Subject: Six-axis arm for our rental fleet

Hello,

We rent handling equipment to press shops and foundries. We need a floor-mounted six-axis industrial arm that loads presses and moves castings between machines, about 300 a year. Renters work these machines hard and now and then crash them.

The arm must carry 100 kg at a reach of 3000 mm, from the first axis to the wrist centre. The centre of gravity of gripper and part lies up to 250 mm ahead of the tool face and 150 mm off its axis. The arm must reach straight behind itself whichever way it turns, make a quarter turn with full load at full reach in 2 s, and return to a taught point within 0.1 mm. It must hold its load when the power fails.

Our grippers fit ISO 9409-1-100-6-M8. The arm stands on our steel floor plates, 1000 mm square, with M20 threads in pairs: 304 mm out along each diagonal and 50 mm to either side of it. Nothing of the fixed base, sockets included, may overhang the plate. The limit for our forklifts is 1200 kg, and the arm must have somewhere to take the forks. Our own cabinets supply six 400 V servo drives, brake power and a safe stop.

Sites run from 5 to 40 °C with oil mist and scale, so we ask for IP54 on the body and IP65 on the wrist. An axis that overruns must be caught mechanically. Whatever is damaged then, and the cables too, must be replaceable with the arm still bolted down.

We aim to pay no more than €38,000 for an arm without its cabinet. We understand that you have welding, sheet-metal, turning, milling and gear-cutting departments, and suppliers for mouldings, forgings, castings, extrusions, heat treatment and coatings.

Regards,
Fleet engineering

# The design

**100 kg on a three-metre lever**

The payload weighs 981 N. The tool face is 200 mm from the wrist centre, so the load can sit √(450² + 150²) = 474 mm from J5. That is 465 N m on J4 and J5, or about 480 with the hand's own weight. The estimates for J1 to J3 are on the safe side, with the load 520 mm from J5. J6 sees 981 × 0.15 = 147 N m. J2 carries the payload and most of the arm: an estimated 7050 N m at full reach.

**Sharing out the reach**

J2 stands 585 mm ahead of J1. The lower arm is 1000 mm long, and the wrist centre is 1417 mm ahead of J3 and 200 mm above it. With J2 over J1 the links would be 585 mm longer, and the payload alone would add 981 × 0.585 = 574 N m to J2. The forward shoulder spares J2 that, while J1's bearings carry the full overhang either way. They see an estimated 20.2 kN m of tilt in the hardest start, and a reducer with taper rollers allows 24.5.

**Holding up the lower arm**

A drive alone would have to hold 7050 N m, 44% more than the 4900 N m reducer gives. A counterweight 500 mm behind J2 that made up the missing 2150 N m would weigh 2150 / (9.81 × 0.5) = 438 kg, which breaks the mass limit. A nitrogen gas spring does the work: 13.74 MPa on a 50 mm rod is 27 kN with the arm upright, and about 32 kN at J2 = 80°. There its lever is 123 mm, so it takes off 3.9 kN m and leaves about 3.1. The worst hold is then leaning back with the forearm overhead, an estimated 4570 N m.

The lower arm bows outward round the spring, and its rear wall is slotted for it. If the spring loses its gas, the J2 brake still holds 45 × 236 = 10,620 N m, 1.5 times the load.

**A stop that lets J1 pass 180°**

A fixed stop at the rear would block the very position that both directions must reach. The stop is therefore a dog that the turret's lug swings aside by 22°. It lands on an anvil in the base at J1 = 182°, and in a crash it bends. The moving arm carries an estimated 5.5 kJ at full speed, and the dog should take 6.6 kJ. A motor still pushing with 6370 N m over the 10° of bending adds 1.1 kJ, so the dog must be thicker. It is 42CrMo4, tempered to stay tough. J2 and J3 land on 40 mm polyurethane blocks, J5 on small pads.

**Cables through the middle of J1 and J4**

A motor on the J1 axis would force the cables round the outside, where half a turn each way tears at them. The motor stands 126 mm off the axis and drives a 26:100 gear pair ahead of a hollow 39:1 reducer, 150:1 in all. The harness rises through a steel tube of 70 mm bore, 59 mm at its foot. J4 is built the same way with a 42 mm tube, which passes the 25 mm wrist plugs one at a time.

J1 gives 19.1 × 150 × 0.87 = 2492 N m rated, and 6370 at peak, where the reducer sets the limit. With an estimated 2500 kg m² at full reach, a quarter turn takes 2 × √(1.57 × 2500 / 6370) = 1.6 s.

**The other drives**

J2 and J3 have motors on their axes, on the side away from the lower arm. J3 gives 3639 N m rated against an estimated 3030. J4 gives 640 and J5 600 against 480; J6 gives 245 against 147. All six reducers are cycloidal units with their own main bearings, so no joint needs a separate bearing. They are chosen for low play and for the shocks of rental use.

J1 and J3 share one motor, and J2 has a longer one on the same flange. J5 and J6 share a smaller flange. That keeps the spares few and helps the price.

**A one-sided wrist with its motors on board**

Driving J5 and J6 from the elbow would need two concentric shafts and bevel gears along the forearm. Motors in the wrist weigh 7.4 kg together and cost J3 only 7.4 × 9.81 × 1.4 = 102 N m, so they stay there.

A J5 motor in line with its reducer would stick out about 330 mm from the forearm's axis. Laid crosswise in the wrist body, with a 25 mm belt under a cover, the drive ends at 171 mm. At J5's peak the belt pulls 1500 / (145 × 0.87 × 0.0318) = 373 N, of the 450 it may. The J6 motor sits in the open behind the flange. It is easy to change, but exposed to knocks, so it needs a guard.

**Iron castings for 300 arms a year**

Aluminium links of the same shape would bend about 2.4 times as much, and thicker ones would cost more. Welded links would need many fitted plates for the bowed lower arm. At this volume patterns pay, so the base, turret, lower arm, elbow housing, forearm, wrist body and tilting housing are sand cast in ductile iron. The price target decides this. The process asks for 2° of draft, 3 mm of stock on machined faces, and cores for the hollow links. The lower arm's walls are about 21 mm. Its 52 mm spring lug is a heavy place and needs its own riser.

The belt cover carries no load and is cast aluminium. The J4 hub is turned steel and the tool flange turned 42CrMo4. Gears are hobbed and case-hardened 16MnCr5. The panels, the bottom cover and the harness brackets are laser-cut 3 mm sheet.

**Standing on the floor plate**

Four corner pads have 22 mm holes over the M20 threads. The connector box ends 402 mm behind the axis and its sockets 449 mm, inside the plate's 500. On the turret, four machined pads with three M12 threads each take fork plates.

**Leads, plugs and seals**

J1 and J2 have leads of their own. J3 to J6 share two trunks, which run in a conduit through the lower arm to a potted box at the elbow. J2 draws 15 A, and bundled 4 mm² cores with 90 °C insulation carry 17 A at 40 °C. A turn of slack in the forearm absorbs J4's motion. Panel-mounted sockets have O-rings, the panel and covers are gasketed or bedded in silicone, and each reducer has its own sealed grease chamber.

**Building it up and getting back in**

The J1 reducer goes into the turret, and the base is bolted on from below. The harness and panel follow, and the bottom cover closes the base last. Then come the J1 motor, lower arm, J2 motor and the empty gas spring, which is filled at the end. The elbow and the wrist are each built on a bench.

A new harness is drawn in on the end of the old one, and the J1 grommet is pushed in from above, so the floor bolts stay in. The dog comes out to the rear once its pivot screw is removed. Paired 6 mm gauge holes reset each axis.

**Against the brief**

- Payload 100 kg: within the rated torque of every other axis, by estimate. J2 isn't shown: 4570 of 4900 N m, or about 4670 at 5 °C, where the spring pushes 5% less, before the wrist's rib grows. It is to be confirmed by test; if the weighed parts take it past 4900, J2 must lean back less.
- Reach 3000 mm: met. J2 stops at 80°, so the reach is 585 + 985 + 1431 = 3001 mm. With the wrist centre only 1400 mm ahead of J3 it would be 16 mm short. The 17 mm more carry 147 kg of wrist and load outward and add 0.6 kg of iron. That costs J2 about 147 × 9.81 × 0.017 + 0.6 × 9.81 × 2 = 36 N m, which its loads here include.
- Straight behind, both ways: met, ±180°.
- Quarter turn in 2 s: 1.6 s calculated, to be tested.
- Return within 0.1 mm: missed when a point is approached from opposite sides, else to be tested, and at risk. The J1 gears have 0.24 mm of play, which is 0.18 mm at the wrist. The handbook must therefore have the controller bring J1 to each point from the same side, which takes up this play and the reducer's. If the fleet's controllers can't, the gears need less play.
- Holding without power: met. Every axis has a brake above its load; the closest are J2's, 10,620 N m against 7050, and J5's, 1210 against 480.
- Tool face and floor threads: met, six M8 on a 100 mm circle with a 63 mm recess, and holes 304 mm out and 50 mm to either side.
- Overhang: met, 449 mm of 500.
- Mass: met, 1054 of 1200 kg, which leaves 146 for fork plates and thicker parts.
- Forklift: missed until every arm comes with fork plates, for which the pads are provided. The plates' sockets and strength, and the pose in which the arm balances on the forks, must still be worked out.
- Cabinet: the six motors take its 400 V. Their currents, up to 45 A at peak on J2, the 24 V of the brakes and the encoders' signals must still be matched to it.
- IP54, IP65 and 5 to 40 °C: to be tested.
- Overrun: J1, J2, J3 and J5 have stops, to be tested. J2's blocks are too small for full speed: the load alone brings ½ × 100 × (2.87 × 1.92)² = 1.5 kJ, or 43 MPa even over their whole 22 mm. They need more stroke, and J3's and J5's must be worked out likewise. Missed on J4 and J6, which rely on the controller. Both need a swinging dog like J1's, which cuts their ranges from ±200° and ±360° to ±180°; its room beside the J4 hub and the gripper must be checked.
- Repair while bolted down: provided for cables, buffers and dog. Whether a badly bent dog still slides out is to be tested. So is whether the base's cast anvils survive; if not, they need inserts.
- Price: not costed, which must be done before release. Iron castings, shared motor sizes and flat sheet parts serve it.

One more margin is thin, and one is missed. J2's bearings see an estimated 10.5 of their 11.0 kN m in the hardest start. This must be worked out again with the spring at 40 °C; past 11.0, J1 must start more gently. The wrist body's rib is stressed to an estimated ±134 MPa, against an estimated fatigue limit of 142 for its cast surface. A break there would drop the load, so the rib must be thickened until it sees no more than 142 / 1.5 = 95 MPa. The hand swings past it with 6 mm to spare, so the side arm, J5's drive and its seat on the hand must move outward by as much as the rib grows.

The model below doesn't have the thicker rib and dog, the longer buffers, the stops on J4 and J6, the J6 motor's guard or the fork plates. The rib, the stops and the guard hold up its release, since they alter castings; the fork plates can follow before the first delivery.

design.py (build123d, millimetres) builds the pieces and their assembly, and ends with product, the parts list, where each made piece names the folder of its shop programs. Its other words: bodies: what moves as one, the first standing still; joins: how the copies of a body hold; joints: a tree, each at 0 in the pose drawn; stops: copies that meet at the end of a range; loops: pins that close a linkage; couples: gears, screws, belts and cables; followers: pushed along until they touch; cables: drawn only; order: each copy with the way it comes from, and how far; show: about six seconds of the product at work; stands: false if it is held, hung or bolted down; mounted: what a wall, door or bench holds; pushed: stays until it is moved on; yearly: how many are made in a year; spec: the ratings, loads, sizes and flows of such a product; drives: what moves each axis; tools: tool points with their payload. Part 1 of 5:

FILE: design.py
"""Six-axis industrial arm: 100 kg payload, 3000 mm reach to the wrist centre."""

import functools
import math
from typing import NamedTuple

from build123d import *


# ---------------------------------------------------------------- axes
SHOULDER_AHEAD, SHOULDER_HIGH = 585, 380  # J2 from J1 and the floor
ARM_LENGTH = 1000  # J2 to J3
ELBOW_OFFSET = 200  # J3 to the forearm's axis
FOREARM_LENGTH = 1417  # J3 to the wrist centre; with J2 at 80 degrees the reach is 3001
HAND_LENGTH = 200  # wrist centre to the tool face
RANGE = {"J1": (-180, 180), "J2": (-60, 80), "J3": (-95, 80), "J4": (-200, 200), "J5": (-130, 130), "J6": (-360, 360)}
SPEED = {"J1": 120, "J2": 110, "J3": 120, "J4": 140, "J5": 200, "J6": 285}
POSE = {"J1": 0, "J2": -30, "J3": 0, "J4": 0, "J5": 30, "J6": 0}  # from the zero pose: lower arm upright, forearm level
OVERRUN = 2  # degrees from the end of a range to its hard stop

# The links' frames: x runs rearward, y along the joint axes, z up in the zero pose.
LOWER = Pos(-SHOULDER_AHEAD, 0, SHOULDER_HIGH) * Rot(0, -POSE["J2"], 0)
ELBOW = LOWER * Pos(0, 0, ARM_LENGTH) * Rot(0, -POSE["J3"], 0)
FORE = ELBOW * Pos(0, 0, ELBOW_OFFSET)
WRIST = FORE * Pos(-FOREARM_LENGTH, 0, 0)
HAND = WRIST * Rot(0, -POSE["J5"], 0)

# ---------------------------------------------------------------- shop sizes
STOCK = 3  # on cast faces that are machined
DRAFT = 2  # degrees
CAST_ROOM = 6  # between a raw cast wall and what turns in it
LEAD_IN = 1  # chamfer of seats and spigots
PLAY, WIDE_PLAY = 0.04, 0.12  # of pilots, and of the wide ones between links; taken off the shaft
PRESS = 0.03  # of a bearing in its eye
DOWEL_PRESS, DOWEL_LAND, DOWEL_FLANK = 0.02, 1 / 6, 30  # diamond pins: the p6 shank over its hole; each land as a part of the diameter; angle of the flanks
LIP = 0.12  # a shaft seal's lip is pressed back by this part of its section
CORD, GROOVE_DEEP, GROOVE_WIDE = 1.8, 1.5, 2.5  # of the small O-rings, which are squeezed 17%
PITCH = {3: 0.5, 4: 0.7, 5: 0.8, 6: 1, 8: 1.25, 10: 1.5, 12: 1.75, 14: 2, 16: 2, 20: 2.5}  # ISO 261, coarse
CLEAR = {3: 3.4, 4: 4.5, 5: 5.5, 6: 6.6, 8: 9, 10: 11, 12: 13.5, 14: 15.5}  # ISO 273, medium
HEAD = {3: (5.5, 2.5), 4: (7, 3), 5: (8.5, 4), 6: (10, 5), 8: (13, 6), 10: (16, 8), 12: (18, 10), 14: (21, 12)}  # ISO 4762: head, key
KEY = {14: (5, 2), 19: (6, 2.5), 28: (8, 3)}  # DIN 6885: width, and height over the shaft
KEY_ROOM = 0.3  # over a key
END_WASHER = {5: (18, 3), 6: (25, 4), 10: (34, 8)}  # hardened, and thick enough to span a hub's bore: across, thick
PLUG, DRAIN = (10, 1, 8, 5), (16, 1.5, 10, 8)  # grease plugs DIN 906: thread, pitch, length, key
DRUM_EYE_BOLT, ELBOW_EYE_BOLT = (12, 22), (16, 30)  # thread and depth, for DIN 580 M12 and M16, whose shanks are 20.5 and 27 long
ZERO_HOLE = 6  # a gauge with two pins enters the pair across a joint only at its zero


# ---------------------------------------------------------------- servo motors and reducers
class Servo(NamedTuple):
    """An AC servo with brake and absolute encoder. Its shaft points along +z from the mounting face; its sockets point along +x."""
    frame: float
    notch: float  # the corners are relieved from here outward, for the screws
    body: float
    cap: float  # encoder housing
    flange: float
    pilot: float
    circle: float
    screw: int
    shaft: int
    reach: float
    end_screw: int
    socket: int  # thread of the power socket
    bearing: tuple  # bore, outside, width; its journal is the shoulder that a hub stands on
    torque: float  # rated, N m at 3000 rpm; three times as much at peak
    kw: float
    top: int  # rpm
    brake: float  # N m


LARGE = Servo(155, 49, 208, 36, 16, 130, 165, 10, 28, 58, 10, 23, (35, 72, 17), 19.1, 6, 4500, 36)  # J1, J3
SHOULDER_SERVO = LARGE._replace(body=240, torque=23.9, kw=7.5, brake=45)  # J2
MEDIUM = Servo(100, 33, 150, 26, 11, 95, 115, 8, 19, 40, 6, 17, (25, 47, 12), 4.8, 1.5, 5000, 9)  # J4
SMALL = Servo(80, 26, 126, 24, 8, 70, 90, 6, 14, 30, 5, 15, (17, 35, 10), 3.8, 1.2, 6000, 6)  # J6
WRIST_SERVO = SMALL._replace(body=150, torque=4.8, kw=1.5, brake=7.5)  # J5
SHIELD, PILOT_HIGH, PILOT_RING = 3, 7, 4  # end shield, pilot and the pilot's O-ring, from a motor's face
SHOULDER = SHIELD + 1.5  # the shaft's shoulder holds each hub clear of the end shield
ENCODER_SOCKET, SOCKET_LONG, PLUG_REACH = 12, 8, 24


class Reducer(NamedTuple):
    """A two-stage cycloidal reducer with its own main bearings. z runs from the output face toward the input end."""
    length: float
    body: float
    nose: float  # the carrier stands this far out of the case
    flange: float
    flange_from: float
    flange_to: float
    case_circle: float
    case_count: int
    case_screw: int
    output: float
    bearing: float  # radial section of the main bearings
    out_circle: float
    out_angles: tuple
    out_screw: int
    dowel: int
    bore: float  # for the input gear or sleeve
    face_ring: float  # bore of the O-ring in the output face
    through: bool  # the carrier is bolted through from the input end, and the case is tapped
    torque: float  # rated, N m
    start_stop: float  # the most that the driver may ask, N m
    tilt: float  # moment that the main bearings allow, N m
    rollers: bool = False  # taper rollers in place of balls


TWELVE = tuple(range(15, 360, 30))
J1_REDUCER = Reducer(135, 352, 11, 400, 95, 120, 378, 16, 12, 294, 20, 244, TWELVE, 14, 12, 130, 210, False, 2548, 6370, 24500, True)
SHOULDER_REDUCER = Reducer(137, 280, 11, 325, 90, 120, 300, 16, 12, 226, 15, 184, tuple(a + b for a in (60, 180, 300) for b in (-36, -18, 0, 18, 36)), 14, 12, 52, 206, True, 4900, 12250, 11000)  # J2
ARM_REDUCER = Reducer(125, 250, 11, 295, 62, 92, 273, 16, 12, 200, 13, 160, tuple(a + b for a in (60, 180, 300) for b in (-36, -12, 12, 36)), 14, 12, 52, 183, True, 3724, 9310, 7050)  # J3
J4_REDUCER = Reducer(75, 192, 6, 230, 8, 31, 212, 16, 8, 146, 16, 114, TWELVE, 10, 8, 76, 81, False, 640, 1600, 5900, True)
J5_REDUCER = Reducer(69, 150, 9, 183, 15, 27, 168, 16, 6, 124, 8, 98, TWELVE, 8, 6, 26, 36, False, 600, 1500, 2000)
J6_REDUCER = Reducer(62, 112, 6, 133, 8, 20, 123, 16, 5, 90, 7, 78, TWELVE, 6, 6, 26, 32, False, 245, 612, 1160, True)
THROUGH_GRIP = 80  # of the carrier's through bolts
MOTOR_GAP, ARM_MOTOR_GAP = 25, 30  # from the input end of the J6 reducer, and of those of J2 and J3, to the motor's face
J5_PORT_AT, J5_PORT_ANGLES = 44, (135, 225)  # of the J5 reducer's two grease holes, from its output face
J5_RELIEF, J5_RELIEF_DEEP, J5_RELIEF_RAMP, J5_RELIEF_FROM = 32, 3.2, 14, 38.5  # a scallop at each port lets the leading O-ring pass free, and ramps it back in
REDUCER_RATIO = {"J1": 39, "J2": 236, "J3": 219, "J4": 49, "J5": 145, "J6": 81}
EFFICIENCY = 0.87


class GearPair(NamedTuple):
    """Pinion and centre gear ahead of a hollow reducer."""
    module: float
    pinion: int
    wheel: int
    width: float
    gap: float  # from the reducer's input end to the wheel
    pilot: float  # of the wheel on the input sleeve
    circle: float
    screw: int
    angle: float  # where the motor stands round the axis
    hub: float  # of the pinion

    @property
    def distance(self):
        return self.module * (self.pinion + self.wheel) / 2


J1_GEARS = GearPair(2, 26, 100, 20, 6, 94, 112, 6, 36, 44)
J4_GEARS = GearPair(1.5, 24, 80, 16, 13, 56, 66, 4, 30, 31)
BACKLASH = 0.12  # of each gear
PINION_BEARING, PINION_OVER = (45, 75, 16), 4  # a 6009 next to the teeth of the J1 pinion, which stand this far over their wheel

# ---------------------------------------------------------------- base
FOOT, FOOT_DIAGONAL, FOOT_UNDER, FOOT_TOP = 596, 666, 8, 28
PAD_TOP, PAD_FROM, PAD_WIDE = 36, 274, 160
ANCHOR, ANCHOR_OUT, ANCHOR_APART, ANCHOR_FACE = 22, 304, 100, 42  # for M20 floor anchors
CONE_FOOT, CONE_NECK, CONE_TOP, NECK_TOP = 520, 394, 124, 163
J1_FACE, J1_FLOOR = 85, 55  # the reducer's seat, and its underside
J1_DRAIN_HIGH, J1_DRAIN_FROM, J1_DRAIN_OUT = 68, 76, 250  # grease outlet under the J1 reducer, led to the far side
J1_ZERO_HIGH = (150, 182)  # in the base and in the turret
BOTTOM_COVER, BOTTOM_CIRCLE, BOTTOM_SEAT, BOTTOM_MOUTH = 374, 356, 11, 336  # under the harness's way to the connector box
DUCT_FLOOR, DUCT_ROOF = 18, [(130, 51), (138, 51), (172, 64, 30), (235, 78, 30), (372, 78), (384, 86)]  # 40 high at least, so that every plug passes
BOTTOM_ANGLES = tuple(range(26, 360, 28))  # no screw lies under the duct
BOX_WIDE, BOX_TOP, BOX_RIB, BOX_END, BOX_WALL = 180, 102, 357, 402, 20
BOX_FLARE, BOX_RIM = [(150, 136), (277, 90)], (10, 3)  # its sides spread into the cone; the rim of its mouth: long, proud
PANEL_THICK, GASKET_THICK = 3, 2
PANEL_HIGH = (FOOT_UNDER + BOX_TOP) / 2
PANEL_SCREWS = [(y, z) for y in (-79, -27, 27, 79) for z in (-38, 38)]
POWER_CONNECTOR, ENCODER_CONNECTOR = (42, 46, ((6, 1.6), (12, 1.6), (12, 2.5))), (32, 36, ((8, 1.6), (16, 1.6)))  # thread, nut, and number and size of the pins in each ring round the middle one
CONNECTOR_APART, CONNECTOR_OUT, CONNECTOR_BACK, CONNECTOR_FLAT = 86, 45, 14, 1
SEAL_FLANGE = 8  # by which the flange of a panel socket, with its O-ring, is wider than its thread
CELL, HOLDER, HOLDER_DEEP, HOLDER_NECK, HOLDER_AT = (14.5, 50.5), 20, 44, 14, (0, -14)  # IEC size AA in a panel holder M20 x 1.5
EARTH_AT = (320, 60)  # x and z of the earth screw on the box's far side
DOG_PIVOT, DOG_NOSE, DOG_EYE, DOG_TIP, DOG_HIGH, DOG_SWING = 345, 142, 50, 18, 34, 22  # the swinging J1 stop
DOG_PIN, DOG_SUNK, DOG_THREAD, DOG_HEAD = 25, 16, (20, 27), (36, 16)  # its pivot, ISO 7379, whose shoulder stands this deep in the base
DOG_ANVIL, DOG_MOUTH = (32, 49), 55  # where the dog's flank lands, from its eye, and the angle of the mouth that it bends into
DOG_HOUSING, DOG_HOUSING_SLOPE = [(282, 84, 12), (316, 84, 20), (384, 16, 30)], 8

# ---------------------------------------------------------------- turret
RING, RING_BOTTOM, RING_TOP, DECK, DECK_UNDER = 436, 167, 278, 272, 252
DRUM, DRUM_NEAR, DRUM_FAR = 346, 36, 165
CHEEK_BACK, CHEEK_FILLET = -100, 65  # its back runs out into the deck
CHEEK_FOOT = [(-25, 196), (-25, DECK - 1), (CHEEK_BACK, DECK - 1, CHEEK_FILLET)]
CHEEK = [(-585, 208), (-450, 208, 200), (-290, 196, 60), *CHEEK_FOOT, (CHEEK_BACK, 455, 30), (-312, 552, 120), (-585, 552)]
CHEEK_POCKET = [(-520, 240), (-188, 240, 20), (-188, 284, 12), (-130, 284, 20), (-130, 436, 25), (-317, 526, 60), (-520, 526)]  # far side
CHEEK_POCKET_DEEP = 48
BEAM_POCKET, BEAM_POCKET_TOP = [(-420, 52, 10), (-300, 26, 40), (-224, 26, 10), (-202, 98, 10), (-420, 98, 10)], 250  # from below
CHEEK_RECESS = [(-335, 300, 45), (-185, 300, 45), (-185, 440, 45), (-335, 440, 45)]
BEAM = [(-398, 60), (-398, 24, 20), (-214, -52, 90), (-172, -122), (-150, -110), (-150, 60)]
BEAM_SIDE = [(-430, 213), (-215, 184), (-140, 184), (-140, 280), (-430, 280)]
# Rows up the lug that meets the J1 stop: z; radius of its back, its shoulders and its tip; half the width at the shoulders and at the tip.
J1_LUG = [(108, 217, 238, 262, 23, 6), (141, 206, 238, 262, 23, 6), (168, 200, 240, 264, 42, 20), (204, 190, 240, 286, 42, 20)]
J1_LUG_BOTTOM = J1_LUG[0][0]
RING_BLOCK, RING_BLOCK_AT = (30, 18, 7), (-40, 181)  # wide, high and proud; angle and height
FORK_PAD_AT, FORK_PAD_HIGH, FORK_PAD_OUT, FORK_PAD, FORK_PITCH = 105, 210, 235, (80, 36), 24  # four pads for the forklift plates
J1_MOTOR_FACE, PEDESTAL, PEDESTAL_FLANGE = 350, 148, 26
LEAD_CLIPS_AT, LEAD_CLIP = [(-240, 380, -1), (110, 384, 1)], (15, 20, 22)  # screws in the cheek's pocket and on the far ear, and which way each clip is turned; wide, bore, bore from the screw
J1_PORTS = [(-30, 135), (-130, -40), (10, -138)]  # grease inlet, level and vent
J2_FACE = -48  # y of the J2 reducer's output face
WALL_PORTS = [(0, -95), (0, 95)]  # grease inlet and outlet beside the J2 and J3 motors
BRACKET_PAD, BRACKET_PAD_TOP, BRACKET_SCREWS = (-172, 64), 508, [(-16, 4), (16, 4)]
J2_STOP, J2_STOP_RADIUS, J2_STOP_ANGLE, J2_STOP_Y = 40, 187, 35, 10
J2_ZERO_Y = (56, -34)  # under the drum and under the lower arm's hub
DRUM_BEVEL_Y, DRUM_BEVEL_ANGLE = 116, 135
DRUM_BOSS_Y, DRUM_BOSS_ANGLE, DRUM_EYE_Y, DRUM_EYE_ANGLE = 92, 186, 102, 160

# ---------------------------------------------------------------- gas spring and its pivots
SPRING_Y, SPRING_GAP = -150, 96  # its middle plane, and the room between its ears
SPRING_REAR = (229, 461)  # on the turret
SPRING_FRONT = (-110, -55)  # on the lower arm
EAR, EAR_THICK, EAR_TANGENT = 108, 34, 104
NEAR_EAR = [(96, 483, 200), (18, 414, 200), (-28, 340, 200), (-44, 250), (101, 250, 20), (176, 330, 80)]
FAR_EAR = [(162, 500, 60), (96, 387, 200), (52, 262), (112, 262), (176, 330, 80)]
EAR_WEB = [(70, 254), (104, 254), (174, 330), (182, 352), (152, 352)]
EAR_HOLES = [(162, 444), (139, 416)]
PIN, PIN_BODY, PIN_HEAD, PIN_HEAD_THICK, PIN_SEAT, PIN_END, PIN_CIRCLE = 40, 52, 76, 6, -216, -74, 65
BORING = 0.8  # a hole is drilled this much smaller ahead of the boring head
CAP, CAP_THICK, CAP_BORE, CAP_SKIRT = 90, 2, 86, 8
SPACER, SPACER_SEAT, END_PLAY = 50, -94, 0.3  # pressed into the inner ear; the bearing lies between it and the pin's shoulder
EYE, EYE_WIDE, EYE_BORE = 96, 40, 62
CYLINDER, CYLINDER_COLLAR, CYLINDER_STEM, CYLINDER_FROM, CYLINDER_TO, GUARD = 82, 90, 56, 175, 590, 68
GAS_ROOM, GAS_ROOM_TO, PLUNGER, PLUNGER_BORE, PLUNGER_LONG, GUARD_LONG = 74, 412, 50, 38, 545, 360  # the hollow plunger runs under its guard

# ---------------------------------------------------------------- lower arm
# Rows along the arm: z; y of the inner face, the flanks' ridge and the outer face; half the width at each of the three.
ARM_ROWS = [(0, 26, -35, -248, 120, 146, 108), (80, 26, -70, -258, 118, 141, 98), (150, 26, -112, -270, 110, 134, 88), (215, 20, -138, -281, 102, 127, 82),
            (290, -10, -168, -291, 97, 119, 78), (400, -76, -198, -301, 90, 109, 74), (480, -108, -211, -308, 85, 103, 73), (590, -127, -215, -316, 81, 101, 77),
            (690, -141, -216, -318, 85, 106, 87), (790, -144, -214, -312, 96, 118, 104), (890, -142, -207, -294, 113, 131, 120), (1000, -138, -192, -268, 132, 141, 133)]
ARM_HEAD, ARM_TIP, ARM_EDGE = 141, (-136, -180, -240), 9
ARM_WALL, ARM_ROOM = 21, (110, 790)
HUB, HUB_OUTER, HUB_INNER = 320, -85, 30
LUG, LUG_FACE = 112, -250
ARM_NOTCH = [(-56, -140), (-52, 0), (-40, 178, 20), (84, 277), (240, 400), (240, -140)]
ARM_NOTCH_FILLET = 14  # on the hub's side
ARM_SLOT, ARM_SLOT_Y = [(-220, -140), (-220, 2), (-122, 2, 10), (-30, 200), (240, 200), (240, -140)], (-202, -98)  # its roof clears the gas spring
ARM_ARCH, ARM_ARCH_SLOPE = CYLINDER + 2 * CAST_ROOM, 65  # the slot ends in an arch round the gas spring, as that lies with the rear J2 buffer squeezed home
ARM_ARCH_FROM, ARM_ARCH_LONG = 340, 360  # along the spring, from its front pin
ARM_BEAD, ARM_BEAD_Y = [(110, 280), (50, 430, 20), (95, 620), (130, 620)], (-340, -40)  # thickens the rear wall inward round the arch, and blunts its lip
ARM_BROW, ARM_BROW_TOP = [(-90, -128), (-196, -138), (-240, -98)], (-86, 150)  # over the slot: y and x of its foot; x and z where it runs out
J3_FACE, J3_SKIRT, J3_SKIRT_Y = -178, 286, -122
J3_LUG_Y = (-169, -102)  # the lug that meets the rear J3 stop ends short of the elbow housing's flank
POCKET, POCKET_TIP, POCKET_TIP_AT, POCKET_FLOOR = 240, 150, 896, -216
ARM_PADS, ARM_PAD, ARM_PAD_HOLES = [(278, -312), (738, -335)], (100, 28), [(x, 0) for x in (-35, -17, 17, 35)]
ARM_PORTS = [(28, -24), (-8, 36)]  # grease outlet and vent of each reducer
ARM_CLAMP_AT, ARM_CLAMP_FACE, ARM_CLAMP_SCREWS = (-66, 152), -277, [(0, -16), (0, 16)]
HARNESS_Y, HARNESS_HOLE = -254, (160, 72, 12)  # the pocket's tip is open to the hollow arm: wide, deep, corners

# ---------------------------------------------------------------- elbow housing
ELBOW_HUB, BARREL, J4_SEAT, J4_CHAMBER, J4_MOTOR_FACE, SHROUD_END = 304, 242, -392, -314, -295, -215
# Rows along the forearm: x, y0, y1, z0, z1.
ELBOW_ROWS = [(-388, -94, 58, 68, 212), (-290, -102, 42, 52, 224), (-200, -101, 14, 8, 224), (-130, -95, -27, -72, 210), (-60, -87, -34, -118, 186), (10, -84, -36, -118, 142)]
ELBOW_POCKET = [(-297, 86, 10), (-190, 78, 60), (-40, 60), (30, 400), (-297, 400)]  # far side
ELBOW_WALL = -64
STRUT = [(-240, 321), (-133, 314, 200), (-55, 292, 200), (22, 246, 200), (105, 168), (150, 100, 20), (140, 40), (70, 120), (4, 222, 200), (-64, 267, 200), (-137, 290, 200), (-240, 297)]
STRUT_Y = (-62, -30)
ELBOW_WINDOW, ELBOW_WINDOW_AT = 54, (-246, -22, 36)
ELBOW_BOSS, ELBOW_BOSS_AT, ELBOW_BOSS_FACE = 56, (-328, 128), -128
ELBOW_PADS, ELBOW_PAD = [(-304, 212, -130), (-304, 264, -110)], (52, 20)
GLAND_AT, GLAND_FACE, GLAND_SCREWS = (-243, 222), -126, [(-21, -30), (21, -30)]
J3_STOP_RADIUS, J3_STOP_ANGLE, J3_STOP_Y, J3_STOP_TURN = 213, 148, -160, 42  # turned to meet the lower arm's flank
J3_REAR_STOP_RADIUS, J3_REAR_STOP_ANGLE, J3_REAR_STOP_Y = 175, 36, -117
J4_PORTS = [(-4, 68), (-4, -68), (48, -52)]  # grease inlet, level and vent
J3_ZERO_ANGLE, J3_ZERO_Y = -15, (-130, -76)  # in the lower arm and in the elbow housing
J4_ZERO_X = (-437, -372)  # on the far side of the J4 hub and of the elbow housing
ELBOW_LUG, ELBOW_LUG_AT, ELBOW_LUG_SCREWS, ELBOW_NOTCH = (22, 50), (-366, 0, 56), [(0, -16), (0, 16)], 4  # under the J4 barrel; the pointer lines up with its notch

# ---------------------------------------------------------------- forearm
J4_HUB, J4_HUB_STEP, J4_HUB_FRONT, J4_HUB_MID = 236, 218, -480, -456
FORE_FLANGE, FORE_FACE, FORE_FLANGE_THICK, FORE_CIRCLE = 204, -454, 16, 184
FORE_TUBE = [(84, -470), (79, -500), (76, -560), (75, -700), (73.5, -902), (76, -908), (76, -932), (72, -938), (70, -1047), (76, -1057)]  # radius, x
J4_HUB_RECESS, J4_HUB_RECESS_DEEP = 134, 11  # for the heads of the carrier's screws
J4_DRAIN_AT, J4_DRAIN_FROM = -12, 36  # grease outlet on the reducer's output side: from its face, and from the axis
FORE_BORE, FORE_ROOM = 112, [(56, -486), (63, -530), (63, -890), (60, -930), (60, -1027), (56, -1053)]  # at the ends; radius and x between them
NOSE, NOSE_FROM, NOSE_FACE, NOSE_CIRCLE = 194, -1057, -1102, 168
NOSE_ANGLES = [a + b for a in (90, 180, 270) for b in (-27, -9, 9, 27)]
FORE_BOSSES, FORE_BOSS, FORE_BOSS_TOP = (-882, -612), 24, 98
J1_TUBE, J4_TUBE = (80, 70, 122, 102, 6, 260), (50, 42, 80, 66, 5, 139)  # cable tubes: outside, bore, flange, screw circle, screw, length
TUBE_FLANGE, TUBE_RING = 8, 11  # the flange, and the O-ring's groove from it
TUBE_CONE, TUBE_CONE_ANGLE = {J1_TUBE: 7, J4_TUBE: 5}, 20  # lead-in for the seal's lip, to DIN 3760
ZERO_MARK, ZERO_MARK_SCREWS, ZERO_MARK_FLAT = (26, 26, 42), [(-7, 3), (7, 3)], 115

# ---------------------------------------------------------------- wrist
WRIST_SIDE = [(105, -10, 8), (150, -64, 20), (250, -64, 8), (250, 64, 8), (150, 64, 20), (105, 10, 8)]
WRIST_NEAR, WRIST_ARM, WRIST_FAR, WRIST_WALL, WRIST_HIGH = -76, 88, 120, 7, 128
WRIST_HEAD, J5_FACE = 186, 62
WRIST_RIB, WRIST_RIB_FACE = [(98, -56, 8), (160, -46), (160, 46), (98, 56, 8)], 72
WRIST_NECK, WRIST_FLANGE, WRIST_FLANGE_THICK, WRIST_SPIGOT = 146, 190, 15, 128
WRIST_FILLET = 6  # round the rib and the neck
WRIST_THROAT, WRIST_ROOM_END = 98, 240  # the neck's bore and the box's rear wall, thickened inward where they meet
WRIST_PLUG_WAY = (70, (-22, 0))  # widens that bore on the near side, for the J5 encoder's plug: across, centre
WRIST_BEAD = [(110, 0), (127, 70, 40), (127, 110), (110, 110)]  # in plan; thickens the box's nose inward toward the side arm
COVER_END, COVER_TOP, COVER_WALL, COVER_DRAFT = 242, 171, 5, 1.2
COVER_SCREWS = [(-84, 0), (-18, -82), (-18, 82), (100, -65), (100, 65), (231, -36), (231, 36)]
COVER_GRIP = 42
CABLE_PLATE, CABLE_PLATE_AT, CABLE_PLATE_FACE, CABLE_PLATE_SCREWS = (54, 108), 212, -79, [(x, z) for x in (-19, 19) for z in (-46, 46)]
WRIST_PANEL, WRIST_PANEL_SOCKETS, WRIST_PANEL_SCREWS, WRIST_PANEL_BOSS = 106, [(20, 0), (-20, 0)], [(0, -46), (0, 46)], 14  # in the wrist's flange, with the sockets of J5 and J6
BELT_PITCH, BELT_TEETH, BELT_WIDE, BELT_Y, MOTOR_PULLEY, J5_PULLEY = 5, 108, 25, 147, 36, 40  # HTD 5M
MOTOR_PLATE, MOTOR_PLATE_SCREWS, SLOT_TRAVEL = (84, 112, 8), [(x, z) for x in (-18, 18) for z in (-48, 48)], 4
ADJUSTER_BOLT = 35
ADJUSTER, ADJUSTER_AT, ADJUSTER_AXIS, ADJUSTER_SCREWS = (12, 34, 11), 114, 5.5, [(0, -11), (0, 11)]
HAND_BARREL, HAND_COLLAR, HAND_COLLAR_LONG, HAND_DISC, HAND_INNER, HAND_OUTER, HAND_PAD = 124, 134, 14, 140, 42, 66, 104
HAND_RIB, HAND_RIB_THICK, HAND_FAIRING = [(-108, 10, 8), (-108, -52, 10), (-88, -52, 20), (12, HAND_INNER, 20)], 12, -142  # one above and one below the J6 motor
HAND_WINDOW, HAND_WINDOW_AT, HAND_FILLET = 30, (-70, 14), 2  # in each rib; between the motor's pad and the arm
HAND_LAND, J6_PORT_ANGLES = (40, 30, 63), (116, 244)  # flats that meet the J5 buffers: long, wide, from the axis; grease inlet and vent
J6_PORT_BOSS = (17, 3.5)  # across and high
TOOL_FLANGE, TOOL_THICK, TOOL_CIRCLE, TOOL_RECESS, TOOL_RECESS_DEEP = 125, 17, 100, 63, 7  # ISO 9409-1-100-6-M8; the recess is H7
TOOL_RING, TOOL_BORE = 90, 31.5  # the relief in its face, and the spot round the grease outlet
J6_FACE = TOOL_THICK - HAND_LENGTH
J6_BRACKET_AT, J6_BRACKET_FACE, J6_BRACKET_SCREWS = -106, -60, [(0, -9), (0, 9)]

# ---------------------------------------------------------------- harness
CONDUIT, WRIST_CONDUIT = 30, 15
CLAMP = {CONDUIT: (24, 44, 32, 15, 5), WRIST_CONDUIT: (14, 28, 15, 9, 4)}  # long, wide, height of the bore, screws from the middle, screw
BRACKET_THICK, SHELF_HIGH, SHELF_CLAMP_AT, SHELF_CLAMP_TURN = 3, 560, (-6, -56), 70
SHELF = [(-30, 24), (-30, -84, 20), (183, -152, 8), (197, -113, 8), (30, -44, 14), (30, 24)]
SHELF_RISE_AT = -20
ARM_PLATE, ARM_PLATE_CLAMP, ARM_CLAMP_TURN = [(-13, -27, 6), (46, -27), (90, -14, 6), (82, 18, 6), (46, 27), (-13, 27, 6)], (62, -4), 105
GLAND_PLATE, GLAND_TONGUE, GLAND_CLAMP_AT = (62, 42), (44, 68), 52
J6_PLATE, J6_PLATE_CLAMP = [(-9, -16, 4), (10, -16), (36, 6), (56, 6, 4), (56, 38, 4), (30, 38), (10, 16), (-9, 16, 4)], (46, 22)
ELBOW_FITTING, ELBOW_FITTING_HIGH, WRIST_SOCKET_OUT = 20, 22, 12  # M20 x 1.5
WRIST_SOCKET_IN, WRIST_PLUG_LONG = 12, 44
SERVICE_LOOP, SERVICE_LOOP_FROM, SERVICE_LOOP_PITCH = (48, 40), -660, 200  # one turn of the power and the encoder leads in the forearm
JUNCTION, JUNCTION_AT, JUNCTION_SCREWS, JUNCTION_FOOT = (104, 40, 50), (-238, 112), [(-44, 10), (44, 10)], 6  # where the trunks part into the leads of J3 to J6
TRUNK_PLUGS, TRUNK_PLUG_LONG = [(-8, 26), (24, 18)], 36  # place along the box, and thread: power, encoders
JUNCTION_OUTLETS = {joint: [(x, -9), (x, 10)] for joint, x in (("J5", -28), ("J6", -10), ("J4", 9), ("J3", 29))}
SLEEVE = (40, 22)  # wear rings on the conduit: across, long
LEADS = {LARGE: 13, MEDIUM: 7, SMALL: 6}  # power and brake leads
ENCODER_LEAD, POWER_TRUNK, ENCODER_TRUNK, BATTERY_LEAD = 5, 16, 9, 2
# Diameter and place of each lead in the bush of the J1 tube and in the grommet behind the J4 tube
J1_LEADS = [(LEADS[LARGE], (-6, -18)), (ENCODER_LEAD, (11, -11)), (LEADS[LARGE], (-6, 18)), (ENCODER_LEAD, (11, 11)), (POWER_TRUNK, (-14, 0)), (ENCODER_TRUNK, (9, 0))]
J4_LEADS = [(LEADS[SMALL], (7, -4)), (ENCODER_LEAD, (7, 8)), (LEADS[SMALL], (-7, -4)), (ENCODER_LEAD, (-7, 8))]
J6_LEADS = [(LEADS[SMALL], (0, 3.3)), (ENCODER_LEAD, (0, -3.7))]
BUSH_AT, BUSH_LONG, GROMMET, GROMMET_AT, GROMMET_RIM, RUBBER_OVER = 76, 16, 53, -297, 6, 1
BUSH_SEAT, BUSH_SHOULDER = 64, 59  # bores at the foot of the J1 tube, into which its grommet is pushed from above
TUBE_MOUTH = (12, 8)  # the rounded ring in the top of the J1 tube: how far it reaches in, and stands out
BUFFER, BUFFER_HIGH, BUFFER_FOOT, BUFFER_SCREW = 40, 22, 4, 8  # square blocks on a steel foot, each with a sunk screw
SMALL_BUFFER = (28, 6, 5, 6)  # across, high, stud, stud's length

X, Y, Z = Vector(1, 0, 0), Vector(0, 1, 0), Vector(0, 0, 1)
UP = (Align.CENTER, Align.CENTER, Align.MIN)
DOWN = (Align.CENTER, Align.CENTER, Align.MAX)


# ================================================================ sketches and features
def face(at, normal):
    """The plane through a point that looks along normal."""
    normal = Vector(normal)
    return Plane(at, x_dir=Y if abs(normal.X) > 1e-9 and abs(normal.Y) < 1e-9 else X if abs(normal.X) < 1e-9 else Z, z_dir=normal)


def side(y):
    """A plane for sketches in x and z; it looks toward -y."""
    return face((0, y, 0), -Y)


def polar(radius, angle):
    return radius * math.cos(math.radians(angle)), radius * math.sin(math.radians(angle))


def ring(circle, angles):
    """Spots on a bolt circle: at the angles given, or so many of them, half a step off the x axis."""
    return [polar(circle / 2, a) for a in ([(k + 0.5) * 360 / angles for k in range(angles)] if isinstance(angles, int) else angles)]


def outline(corners):
    """A polygon through (x, y); a corner (x, y, radius) is rounded."""
    with BuildSketch() as sketch:
        with BuildLine():
            Polyline(*[c[:2] for c in corners], close=True)
        make_face()
        for x, y, radius in (c for c in corners if len(c) == 3):
            fillet(sketch.vertices().sort_by_distance((x, y, 0))[0], radius)
    return sketch.sketch


def mirrored(half):
    """An outline from its corners on the +y side of the x axis, in rising x."""
    return outline([*[(x, -y, *radius) for x, y, *radius in half], *half[::-1]])


def oblong(long, wide, radius, at=(0, 0)):
    return outline([(at[0] + a * long / 2, at[1] + b * wide / 2, radius) for a, b in ((-1, -1), (1, -1), (1, 1), (-1, 1))])


def disc(d, at=(0, 0)):
    with BuildSketch() as sketch:
        with Locations(at):
            Circle(d / 2)
    return sketch.sketch


def slot(long, wide, at=(0, 0), turn=0):
    with BuildSketch() as sketch:
        with Locations(at):
            SlotOverall(long, wide, rotation=turn)
    return sketch.sketch


def pear(d1, d2, apart):
    """Two circles on the x axis, joined by their tangents."""
    angle = math.degrees(math.acos((d1 - d2) / 2 / apart))
    (x1, y1), (x2, y2) = polar(d1 / 2, angle), polar(d2 / 2, angle)
    with BuildSketch() as sketch:
        with BuildLine():
            ThreePointArc((x1, y1), (-d1 / 2, 0), (x1, -y1))
            Line((x1, -y1), (apart + x2, -y2))
            ThreePointArc((apart + x2, -y2), (apart + d2 / 2, 0), (apart + x2, y2))
            Line((apart + x2, y2), (x1, y1))
        make_face()
    return sketch.sketch


def slab(sketch, plane, thick, edge=0, taper=0, both=False):
    """A sketch extruded from a plane, with the edges of its far face (or of both) rounded."""
    with BuildPart() as part:
        extrude(sketch, amount=abs(thick), dir=Z * math.copysign(1, thick), taper=taper)
        if edge:
            ends = part.faces().filter_by(Plane.XY).group_by(Axis.Z)
            fillet([e for f in (ends[0] + ends[-1] if both else ends[-1 if thick > 0 else 0]) for e in f.edges()], edge)
    return part.part.moved(plane.location)


def turned(profile, plane=Plane.XY):
    """A profile of (radius, height) or (radius, height, fillet) revolved about a plane's normal."""
    with BuildPart() as part:
        revolve(Plane.XZ * outline(profile), Axis.Z)
    return part.part.moved(plane.location)


def rod(d, plane, start, end):
    return Solid.make_cylinder(d / 2, abs(end - start), plane.offset(min(start, end)))


def stepped(steps, start=0, bore=0):
    """The profile of a shaft or ring from (diameter, end) steps."""
    corners, z = [(bore / 2, start)], start
    for d, end in steps:
        corners += [(d / 2, z), (d / 2, end)]
        z = end
    return [*corners, (bore / 2, z)]


def ring_groove(d, z):
    """The groove of a small O-ring in a shaft along z."""
    return turned(stepped([(d + 1, z + GROOVE_WIDE / 2)], z - GROOVE_WIDE / 2, d - 2 * GROOVE_DEEP))


def flange_groove(d, z=0):
    """The groove of an O-ring round a panel socket's thread, from z upward."""
    return turned(stepped([(d + 2 * GROOVE_WIDE, z + GROOVE_DEEP)], z, d))


def blend(part, radius, *bosses):
    """Adds bosses to the part that is being built, and fillets them into it."""
    for boss in bosses:
        add(boss)
        fillet(part.edges(Select.NEW), radius)


class Seat(NamedTuple):
    """A machined round face or bore. Its floor lies in the plane; metal is taken away up to height above it."""
    name: str
    at: Plane
    d: float
    height: float
    inner: float = 0
    fit: bool = False  # H7, with a lead-in chamfer

    def shapes(self):
        r, mouth = self.d / 2, LEAD_IN * self.fit
        wall = [(r, self.height - mouth), (r + mouth, self.height), (r + mouth, self.height + STOCK), (self.inner / 2, self.height + STOCK)] if self.fit else [(r, self.height), (self.inner / 2, self.height)]
        return [turned([(self.inner / 2, 0), (r, 0), *wall], self.at)]


class Pad(NamedTuple):
    """A raised face that is milled flat."""
    name: str
    at: Plane
    long: float
    wide: float
    height: float = STOCK + 2
    corner: float = 8
    floor: float = 0  # fillet round its floor

    def shapes(self):
        return [slab(oblong(self.long, self.wide, self.corner), self.at.offset(self.height), -self.height, edge=self.floor)]


class Holes(NamedTuple):
    """Holes that go down from a plane: "drill", "ream", "flat" (a counterbore or spot face) or "tap" (to depth, drilled three pitches further)."""
    name: str
    at: Plane
    spots: list
    d: float
    depth: float
    kind: str = "drill"
    through: bool = False
    fine: float = 0

    @property
    def pitch(self):
        return self.fine or PITCH[self.d]

    @property
    def core(self):
        return math.ceil(round((self.d - self.pitch) * 10, 3)) / 10

    @property
    def drilled(self):
        return self.depth + 3 * self.pitch if self.kind == "tap" and not self.through else self.depth

    def places(self, down=0):
        return [self.at.location * Pos(u, v, -down) for u, v in self.spots]

    def shapes(self):
        steps = [(self.core, -self.depth), (self.d, 0)] if self.drilled > self.depth else [(self.d, 0)]
        hole = turned(stepped(steps, -self.drilled))
        return [hole.moved(place) for place in self.places()]


def cut(features):
    """Takes machined features out of the part that is being built."""
    for kinds in ((Seat, Pad), (Holes,)):
        if shapes := [shape for feature in features if isinstance(feature, kinds) for shape in feature.shapes()]:
            add(shapes, mode=Mode.SUBTRACT)


def ports(name, at, spots, depth, plug=PLUG):
    """Grease ports: a drilled passage, tapped for its plug."""
    tapped = Holes(name, at, spots, plug[0], plug[2] + 3, "tap", True, plug[1])
    return [Holes(name + " passage", at, spots, tapped.core, depth), tapped]


def zero_hole(at, depth=ZERO_HOLE + 1):
    return Holes("Zero hole", at, [(0, 0)], ZERO_HOLE, depth, "ream")


def buffer_hole(name, at, depth=16, through=False):
    return Holes(name, at, [(0, 0)], BUFFER_SCREW, depth, "tap", through)


def eye_hole(at, size):
    """For an eye bolt that lifts this one link; the whole robot is lifted by plates on the turret's four fork pads."""
    return Holes("Lifting eye", at, [(0, 0)], *size, "tap")


def motor_holes(name, servo, at, depth, through=False):
    return Holes(name, at, ring(servo.circle, 4), servo.screw, depth, "tap", through)


def carrier_holes(name, reducer, at, depth, kind="drill"):
    return Holes(name, at, ring(reducer.out_circle, reducer.out_angles), reducer.out_screw if kind == "tap" else CLEAR[reducer.out_screw], depth, kind)


def case_holes(name, reducer, at, depth, kind="tap"):
    return Holes(name, at, ring(reducer.case_circle, reducer.case_count), reducer.case_screw if kind == "tap" else CLEAR[reducer.case_screw], depth, kind)


def carrier_dowel(name, reducer, at, depth=None):
    return Holes(name, at, [(reducer.out_circle / 2, 0)], reducer.dowel, depth or reducer.dowel + 1, "ream")


def case_dowel(name, reducer, at, depth):
    return Holes(name, at, [(reducer.case_circle / 2, 0)], reducer.dowel, depth, "ream")


def named(features, name):
    return next(f for f in features if f.name == name)


# Where the reducers' output faces and the motors' mounting faces lie, each in the frame of the link that carries it.
J1_AT = face((0, 0, J1_FACE), Z)
J2_AT = face((-SHOULDER_AHEAD, J2_FACE, SHOULDER_HIGH), Y)
J3_AT = face((0, J3_FACE, 0), Y)
J4_AT = face((J4_SEAT - J4_REDUCER.flange_to, 0, ELBOW_OFFSET), X)
J5_AT = face((0, J5_FACE, 0), Y)
J6_AT = face((J6_FACE, 0, 0), X)
J1_MOTOR_AT = Plane((*polar(J1_GEARS.distance, J1_GEARS.angle), J1_MOTOR_FACE), x_dir=(*polar(1, J1_GEARS.angle - 90), 0), z_dir=Z)
J4_MOTOR_AT = Plane(Vector(J4_MOTOR_FACE, *polar(J4_GEARS.distance, J4_GEARS.angle)) + Z * ELBOW_OFFSET, x_dir=(0, *polar(1, J4_GEARS.angle - 90)), z_dir=X)
PULLEY_RADII = [teeth * BELT_PITCH / (2 * math.pi) for teeth in (J5_PULLEY, MOTOR_PULLEY)]
BELT_FREE = (BELT_TEETH - (J5_PULLEY + MOTOR_PULLEY) / 2) * BELT_PITCH
BELT_CENTRES = (BELT_FREE + math.sqrt(BELT_FREE ** 2 - 8 * (PULLEY_RADII[0] - PULLEY_RADII[1]) ** 2)) / 4
J5_MOTOR_AT = face((BELT_CENTRES, WRIST_FAR, 0), Y)


def turned_round(plane):
    """The same plane, looking the other way."""
    return Plane(plane.origin, x_dir=plane.x_dir, z_dir=-plane.z_dir)


# ================================================================ base
CORNERS = (45, 135, 225, 315)
EARTH_PLANE = face((EARTH_AT[0], BOX_WIDE / 2 + 2, EARTH_AT[1]), Y)
DOG_SEAT = face((DOG_PIVOT, 0, BOX_TOP + 2), Z)
J1_DRAIN_PLANE = face((0, J1_DRAIN_OUT, J1_DRAIN_HIGH), Y)
BOTTOM_AT = face((0, 0, BOTTOM_SEAT), -Z)
DOG_BRIDGE = DOG_SEAT.origin.Z + DOG_HIGH + DOG_HEAD[1]


def dog_slot():
    """The way of the dog through its housing: a channel from behind, an anvil on each side, and a mouth."""
    slant = DOG_SWING - math.degrees(math.asin((DOG_EYE - DOG_TIP) / (2 * DOG_NOSE - DOG_TIP)))
    start, end = (Vector(DOG_PIVOT, 0) + Vector(polar(DOG_EYE / 2, 90 - slant)) + Vector(polar(along_flank, 180 - slant)) for along_flank in DOG_ANVIL)
    mouth = end + Vector(polar(DOG_NOSE / 2, 180 - DOG_MOUTH))
    return mirrored([(mouth.X, mouth.Y), (end.X, end.Y, 8), (start.X, start.Y, 10), (BOX_END + 2 * STOCK, start.Y)])


def foot_outline():
    cut_at = FOOT_DIAGONAL / math.sqrt(2) - FOOT / 2
    half = [(FOOT / 2, -cut_at), (FOOT / 2, cut_at), (cut_at, FOOT / 2), (-cut_at, FOOT / 2)]
    return outline([(s * x, s * y, 16) for s in (1, -1) for x, y in half])


@functools.cache
def base_outside():
    under = Plane.XY.offset(FOOT_UNDER)
    out, half = FOOT_DIAGONAL / 2, (FOOT - FOOT_DIAGONAL / math.sqrt(2)) / math.sqrt(2)
    sole = outline([(out - 52, -half - 8, 8), (out - 31, -half - 29, 6), (out - 1, -half + 1, 16), (out - 1, half - 1, 16), (out - 31, half + 29, 6), (out - 52, half + 8, 8)])
    pad = oblong(out - 1 - PAD_FROM + 20, PAD_WIDE, 10, ((out - 1 + PAD_FROM - 20) / 2, 0))
    roof, end = Plane.XY.offset(BOX_TOP), BOX_END + STOCK
    with BuildPart() as base:
        add(slab(foot_outline(), under, FOOT_TOP - FOOT_UNDER, edge=4, taper=DRAFT))
        with PolarLocations(0, len(CORNERS), CORNERS[0]):
            add([slab(sole, under, -FOOT_UNDER - STOCK, taper=DRAFT), slab(pad, under.offset(4), PAD_TOP - FOOT_UNDER - 4, edge=3, taper=DRAFT)])
        add(turned([(0, FOOT_UNDER), (CONE_FOOT / 2 + 12, FOOT_UNDER), (CONE_FOOT / 2 + 11.5, FOOT_TOP - 1), (CONE_FOOT / 2 + 2, FOOT_TOP + 1, 10), (CONE_NECK / 2, CONE_TOP, 6), (CONE_NECK / 2 - 1.5, NECK_TOP, 3), (0, NECK_TOP)]))
        # connector box, with a rib and a rim round its mouth
        blend(base, 3, slab(mirrored([(*BOX_FLARE[0], 3.5), (*BOX_FLARE[1], 20), (end - 1, BOX_WIDE / 2, 3.5)]), under, BOX_TOP - FOOT_UNDER, edge=3))
        add(slab(disc(2 * (DOG_NOSE + 4), (DOG_PIVOT, 0)), roof, DOG_HIGH), mode=Mode.SUBTRACT)
        add([slab(oblong(12, BOX_WIDE + 10, 4, (BOX_RIB, 0)), under, BOX_TOP - FOOT_UNDER + 4, edge=3),
             slab(oblong(BOX_RIM[0], BOX_WIDE + 2 * BOX_RIM[1], 2.5, (end - BOX_RIM[0] / 2, 0)), under, BOX_TOP - FOOT_UNDER + BOX_RIM[1], edge=2),
             slab(oblong(32, 50, 6, (0, J1_DRAIN_OUT - 24)), Plane.XY.offset(FOOT_TOP - 2), J1_DRAIN_HIGH - FOOT_TOP + 20, edge=4, taper=DRAFT), slab(oblong(20, 20, 4), EARTH_PLANE.offset(STOCK), -8)])
        # housing of the J1 stop, whose bridge holds the pivot's head
        add(slab(mirrored(DOG_HOUSING), roof.offset(-1), DOG_BRIDGE - BOX_TOP + 1, edge=4, taper=DOG_HOUSING_SLOPE))
        add(slab(dog_slot(), roof, DOG_SEAT.origin.Z + DOG_HIGH + 2 - BOX_TOP), mode=Mode.SUBTRACT)
        add(rod(DOG_HEAD[0] - 3, DOG_SEAT, -4, STOCK))
    return base.part


@functools.cache
def base_rooms():
    reducer, tube = J1_REDUCER, J1_TUBE[0] / 2 - 4
    with BuildPart() as rooms:
        add(turned([(0, -20), (BOTTOM_MOUTH / 2 + 4, -20), (BOTTOM_MOUTH / 2 - 8, J1_FLOOR - STOCK, 16), (tube, J1_FLOOR - STOCK), (tube, J1_FACE - 3), (reducer.out_circle / 2 - 22, J1_FACE - 3),
                    (reducer.out_circle / 2 - 18, J1_FACE + STOCK), (reducer.output / 2 - 4, J1_FACE + STOCK), (reducer.output / 2 - 4, J1_FACE + reducer.nose - CAST_ROOM),
                    (reducer.body / 2 + CAST_ROOM, J1_FACE + reducer.nose - CAST_ROOM, 3), (reducer.body / 2 + CAST_ROOM + 2, NECK_TOP + 20), (0, NECK_TOP + 20)]))
        duct = [(DUCT_ROOF[0][0], DUCT_FLOOR), (BOX_RIB, DUCT_FLOOR), (BOX_END + 20, FOOT_UNDER + 15), (BOX_END + 20, DUCT_ROOF[-1][1]), *DUCT_ROOF[::-1]]
        add(slab(outline(duct), side(BOX_WIDE / 2 - BOX_WALL), BOX_WIDE - 2 * BOX_WALL))
        add(rod(2 * DOG_THREAD[0], DOG_SEAT, -DOG_SUNK - DOG_THREAD[1] - 4, 0), mode=Mode.SUBTRACT)
    return rooms.part


PANEL_AT = face((BOX_END, 0, PANEL_HIGH), X)

def base_features():
    reducer, under = J1_REDUCER, face((0, 0, J1_FLOOR), -Z)
    anchors = [tuple((Rot(0, 0, corner) * Pos(ANCHOR_OUT, v * ANCHOR_APART / 2)).position)[:2] for corner in CORNERS for v in (-1, 1)]
    return [
        *[Pad("Sole", turned_round(Plane((*polar(FOOT_DIAGONAL / 2 - 26, corner), 0), x_dir=(*polar(1, corner + 90), 0), z_dir=Z)), 244, 64) for corner in CORNERS],
        Seat("Cover seat", BOTTOM_AT, BOTTOM_COVER + 4, BOTTOM_SEAT - FOOT_UNDER + 1, BOTTOM_MOUTH - 10),
        Holes("Cover screws", BOTTOM_AT, ring(BOTTOM_CIRCLE, BOTTOM_ANGLES), 5, 10, "tap"),
        Seat("Screw seat", under, reducer.out_circle + 28, STOCK + 1, reducer.out_circle - 28),
        Seat("Tube seat", under, J1_TUBE[2] + 6, STOCK + 1, J1_TUBE[0] - 12),
        Seat("Tube bore", under.offset(J1_FLOOR - J1_FACE), J1_TUBE[0], J1_FACE - J1_FLOOR, fit=True),
        Holes("Tube screws", under, ring(J1_TUBE[3], 4), 6, 14, "tap"),
        Seat("Reducer seat", J1_AT, reducer.output, reducer.nose - CAST_ROOM, reducer.out_circle - 48, True),
        carrier_holes("Carrier screws", reducer, J1_AT, J1_FACE - J1_FLOOR + 1),
        carrier_dowel("Carrier dowel", reducer, J1_AT),
        *ports("Drain", J1_DRAIN_PLANE, [(0, 0)], J1_DRAIN_OUT - J1_DRAIN_FROM + 6, DRAIN),
        Holes("Drain riser", J1_AT, [(0, J1_DRAIN_FROM)], 9, J1_FACE - J1_DRAIN_HIGH),
        zero_hole(face((0, CONE_NECK / 2, J1_ZERO_HIGH[0]), Y)),
        *[Seat("Anchor face", face((*anchor, PAD_TOP - 2), Z), ANCHOR_FACE, 3) for anchor in anchors],
        Holes("Anchor holes", Plane.XY.offset(PAD_TOP), anchors, ANCHOR, PAD_TOP + 1),
        Seat("Stop seat", DOG_SEAT, DOG_HEAD[0], DOG_HIGH + DOG_HEAD[1], fit=True),
        Seat("Stop bore", DOG_SEAT.offset(-DOG_SUNK), DOG_PIN, DOG_SUNK, fit=True),
        Holes("Stop pivot", DOG_SEAT.offset(-DOG_SUNK), [(0, 0)], DOG_THREAD[0], DOG_THREAD[1] + 5, "tap", True),
        Pad("Panel face", Plane((BOX_END + 10, 0, FOOT_UNDER - 1), x_dir=Y, z_dir=Z), BOX_WIDE + 30, 20, BOX_TOP - FOOT_UNDER + BOX_RIM[1] + 2),
        Holes("Panel screws", PANEL_AT, PANEL_SCREWS, 5, 14, "tap"),
        Pad("Earth pad", EARTH_PLANE, 26, 26),  # left bare of paint
        Holes("Earth screw", EARTH_PLANE, [(0, 0)], 6, 12, "tap")]


def make_base():
    with BuildPart() as base:
        add(base_outside())
        add(base_rooms(), mode=Mode.SUBTRACT)
        cut(base_features())
    return base.part


# ================================================================ turret
def motor_wall_rooms(reducer, at):
    """The cored grease chamber behind the J2 or J3 reducer, and the relief round the motor's pad."""
    wall = reducer.length + ARM_MOTOR_GAP
    with BuildPart() as rooms:
        add(turned([(0, reducer.flange_to - 20), (reducer.body / 2 - STOCK, reducer.flange_to - 20), (reducer.body / 2 - STOCK, reducer.length + 3, 3), (LARGE.pilot / 2 - STOCK, reducer.length + 3), (LARGE.pilot / 2 - STOCK, wall + 20), (0, wall + 20)], at))
        add(slab(disc(reducer.case_circle - 26) - oblong(LARGE.frame + 2, LARGE.frame + 2, 16), at.offset(wall - 4), 24))
    return rooms.part


def motor_wall_features(reducer, at, recess, screw_seat):
    """Seats of the J2 or J3 reducer's case on one side of the wall, and of its motor on the other."""
    inward, outer = turned_round(at), at.offset(reducer.length + ARM_MOTOR_GAP)
    return [
        Seat("Case seat", inward.offset(-reducer.flange_to), *recess, reducer.body - 10),
        Seat("Case pilot", inward.offset(-reducer.length - 1), reducer.body, reducer.length + 1 - reducer.flange_to, reducer.body - 12, True),
        Seat("Case screw seat", outer, *screw_seat, reducer.case_circle - 30),
        Pad("Motor pad", outer, LARGE.frame + 6, LARGE.frame + 6),
        Seat("Motor pilot", outer.offset(-ARM_MOTOR_GAP + 2), LARGE.pilot, ARM_MOTOR_GAP - 2, LARGE.pilot - 12, True),
        case_holes("Case screws", reducer, outer, reducer.length + ARM_MOTOR_GAP - reducer.flange_to + 1, "drill"),
        motor_holes("Motor screws", LARGE, outer, 16.5),  # blind, so that no grease gets out along them
        *ports("Wall ports", outer.offset(-4), WALL_PORTS, ARM_MOTOR_GAP - 6)]


def round_axis(angle, radius, y, way, centre=(0, 0), turn=0):
    """A plane on a circle about J2 or J3 that looks along the circle."""
    (x, z), (dx, dz) = polar(radius, angle), polar(way, angle + 90 + turn)
    return Plane((centre[0] + x, y, centre[1] + z), x_dir=Y, z_dir=(dx, 0, dz))


def on_drum(angle, y, radius):
    x, z = polar(radius, angle)
    return Plane((x - SHOULDER_AHEAD, y, z + SHOULDER_HIGH), x_dir=Y, z_dir=(x, 0, z))


FORK_PADS = [face((x * FORK_PAD_AT, y * FORK_PAD_OUT, FORK_PAD_HIGH), Y * y) for y in (-1, 1) for x in (-1, 1)]
J2_BUFFERS = [round_axis(J2_STOP_ANGLE, J2_STOP_RADIUS, J2_STOP_Y, way, (-SHOULDER_AHEAD, SHOULDER_HIGH)).offset(J2_STOP / 2) for way in (-1, 1)]
EAR_FACE, EAR_BACK = (SPRING_Y + way * (SPRING_GAP / 2 + EAR_THICK) for way in (-1, 1))
LEAD_CLIP_PLANES = [Plane((x, y, z), x_dir=X * way, z_dir=Y) for (x, z, way), y in zip(LEAD_CLIPS_AT, (DRUM_FAR - CHEEK_POCKET_DEEP, EAR_BACK))]
DRUM_EYE = on_drum(DRUM_EYE_ANGLE, DRUM_EYE_Y, DRUM / 2 - 2)


def ear(corners):
    """An ear of the gas spring: its upper edge runs on a tangent into the eye round the pin."""
    (x, z), (dx, dz) = SPRING_REAR, polar(EAR / 2, EAR_TANGENT)
    with BuildSketch() as sketch:
        add([outline([(x + dx, z + dz), *corners, (x, z)]), disc(EAR, SPRING_REAR)])
        fillet(sketch.vertices().sort_by_distance((x, z - EAR / 2, 0))[0], 20)
    return sketch.sketch


@functools.cache
def turret_outside():
    shoulder, near, far = (-SHOULDER_AHEAD, SHOULDER_HIGH), SPRING_Y - SPRING_GAP / 2, SPRING_Y + SPRING_GAP / 2
    lug = [mirrored([(-tip, narrow, 6), (-knee, wide, 6), (-back, wide, 5)]).face().outer_wire().moved(Pos(0, 0, z)) for z, back, knee, tip, wide, narrow in J1_LUG]
    block = face((*polar(RING / 2, RING_BLOCK_AT[0]), RING_BLOCK_AT[1]), polar(1, RING_BLOCK_AT[0]))
    rim = on_drum(DRUM_BEVEL_ANGLE, DRUM_BEVEL_Y, DRUM / 2)
    bevel = Plane(rim.origin, x_dir=Y - rim.z_dir, z_dir=Y + rim.z_dir)
    with BuildPart() as turret:
        add(turned([(0, RING_BOTTOM), (RING / 2 - 1.5, RING_BOTTOM, 2), (RING / 2, FORK_PAD_HIGH), (RING / 2 - 2, RING_TOP, 6), (RING / 2 - 20, RING_TOP, 3), (RING / 2 - 26, DECK, 3), (0, DECK)]))
        # cheek and shoulder drum, braced to the ring by the beam
        add(slab(outline(CHEEK), side(DRUM_FAR - 2), DRUM_FAR - DRUM_NEAR - 2, edge=8, both=True))
        add([slab(outline(CHEEK_POCKET), side(DRUM_FAR + 8), 8 + CHEEK_POCKET_DEEP, edge=8), slab(outline(CHEEK_RECESS), side(DRUM_NEAR - 5), -17, edge=4)], mode=Mode.SUBTRACT)
        add(slab(disc(DRUM, shoulder), side(DRUM_FAR), DRUM_FAR - DRUM_NEAR, edge=4, both=True))
        add(slab(oblong(160, DRUM, 5), bevel, 60), mode=Mode.SUBTRACT)
        add([slab(outline(BEAM), Plane.XY.offset(170), 110, edge=8) & slab(outline([(x, z + (z > 250) * 10) for x, z in BEAM_SIDE]), side(80), 220), Solid.make_loft(lug, ruled=True),
             slab(oblong(RING_BLOCK[1], RING_BLOCK[0], 3), block.offset(-5), 5 + RING_BLOCK[2], edge=2)])
        # the gas spring's ears
        flare = turned([(0, 240), (RING / 2 - 6, 240), (RING / 2 + 130, 340), (RING / 2 + 180, 560), (0, 560)])
        add([slab(ear(NEAR_EAR), side(near), EAR_THICK, edge=5, both=True) & flare, slab(ear(FAR_EAR), side(far + EAR_THICK), EAR_THICK, edge=5, both=True), slab(outline(EAR_WEB), side(far + 10), SPRING_GAP + 20),
             slab(slot(64, 28, tuple((a + b) / 2 for a, b in zip(*EAR_HOLES)), 51), side(near - 20), EAR_THICK - 17, edge=2)])
        # pedestal of the J1 motor, and the pads; one fork pad stands on the cheek
        fork_pads = [slab(slot(*FORK_PAD), pad.offset(STOCK), -85, taper=-DRAFT) for pad in FORK_PADS]
        add(fork_pads.pop(2))
        blend(turret, 8, *fork_pads)
        add([slab(disc(PEDESTAL), J1_MOTOR_AT.offset(-PEDESTAL_FLANGE + 1), DECK - J1_MOTOR_FACE + PEDESTAL_FLANGE - 6),
             slab(oblong(LARGE.frame + 2, LARGE.frame + 2, 16), J1_MOTOR_AT.offset(STOCK), -PEDESTAL_FLANGE - STOCK, edge=3),
             slab(oblong(70, 48, 8, BRACKET_PAD), Plane.XY.offset(BRACKET_PAD_TOP + STOCK), -55)])
        # J2 stop, zero mark and bosses on the drum
        add([slab(oblong(BUFFER + 16, BUFFER, 3, (8, 0)), J2_BUFFERS[0], -J2_STOP),
             slab(oblong(50, 64, 6), on_drum(270, DRUM_NEAR + 28, DRUM / 2 - 8), 12, edge=3),
             slab(oblong(34, 40, 5), on_drum(92, DRUM_NEAR + 20, DRUM / 2 - 6), 16, edge=3)])
        blend(turret, 5, slab(slot(56, 28), on_drum(DRUM_BOSS_ANGLE, DRUM_BOSS_Y, DRUM / 2 - 6), 14, edge=2))
    return turret.part


@functools.cache
def turret_rooms():
    reducer, seat, wall = J1_REDUCER, J1_FACE + J1_REDUCER.flange_to, SHOULDER_REDUCER.length + ARM_MOTOR_GAP
    with BuildPart() as rooms:
        add(turned([(0, J1_LUG_BOTTOM), (reducer.flange / 2 + 6, J1_LUG_BOTTOM), (reducer.flange / 2 + 5, seat - STOCK), (reducer.body / 2 - STOCK, seat - STOCK), (reducer.body / 2 - 5, DECK_UNDER, 8),
                    (J1_TUBE[0] / 2 + 3, DECK_UNDER), (J1_TUBE[0] / 2 + 3, DECK + 20), (0, DECK + 20)]))
        add(turned(stepped([(PINION_BEARING[1] - 2 * STOCK, DECK), (100, J1_MOTOR_FACE + 20)], DECK_UNDER - 5), J1_MOTOR_AT.offset(-J1_MOTOR_FACE)))
        add(rod(SHOULDER_REDUCER.flange, J2_AT, DRUM_NEAR - J2_FACE - 3, SHOULDER_REDUCER.flange_to - STOCK))
        add(rod(SHOULDER_REDUCER.case_circle + 26, J2_AT, wall + STOCK, wall + 60))
        add(motor_wall_rooms(SHOULDER_REDUCER, J2_AT))
        add(slab(outline(BEAM_POCKET), Plane.XY.offset(180), BEAM_POCKET_TOP - 180, edge=8))
    return rooms.part
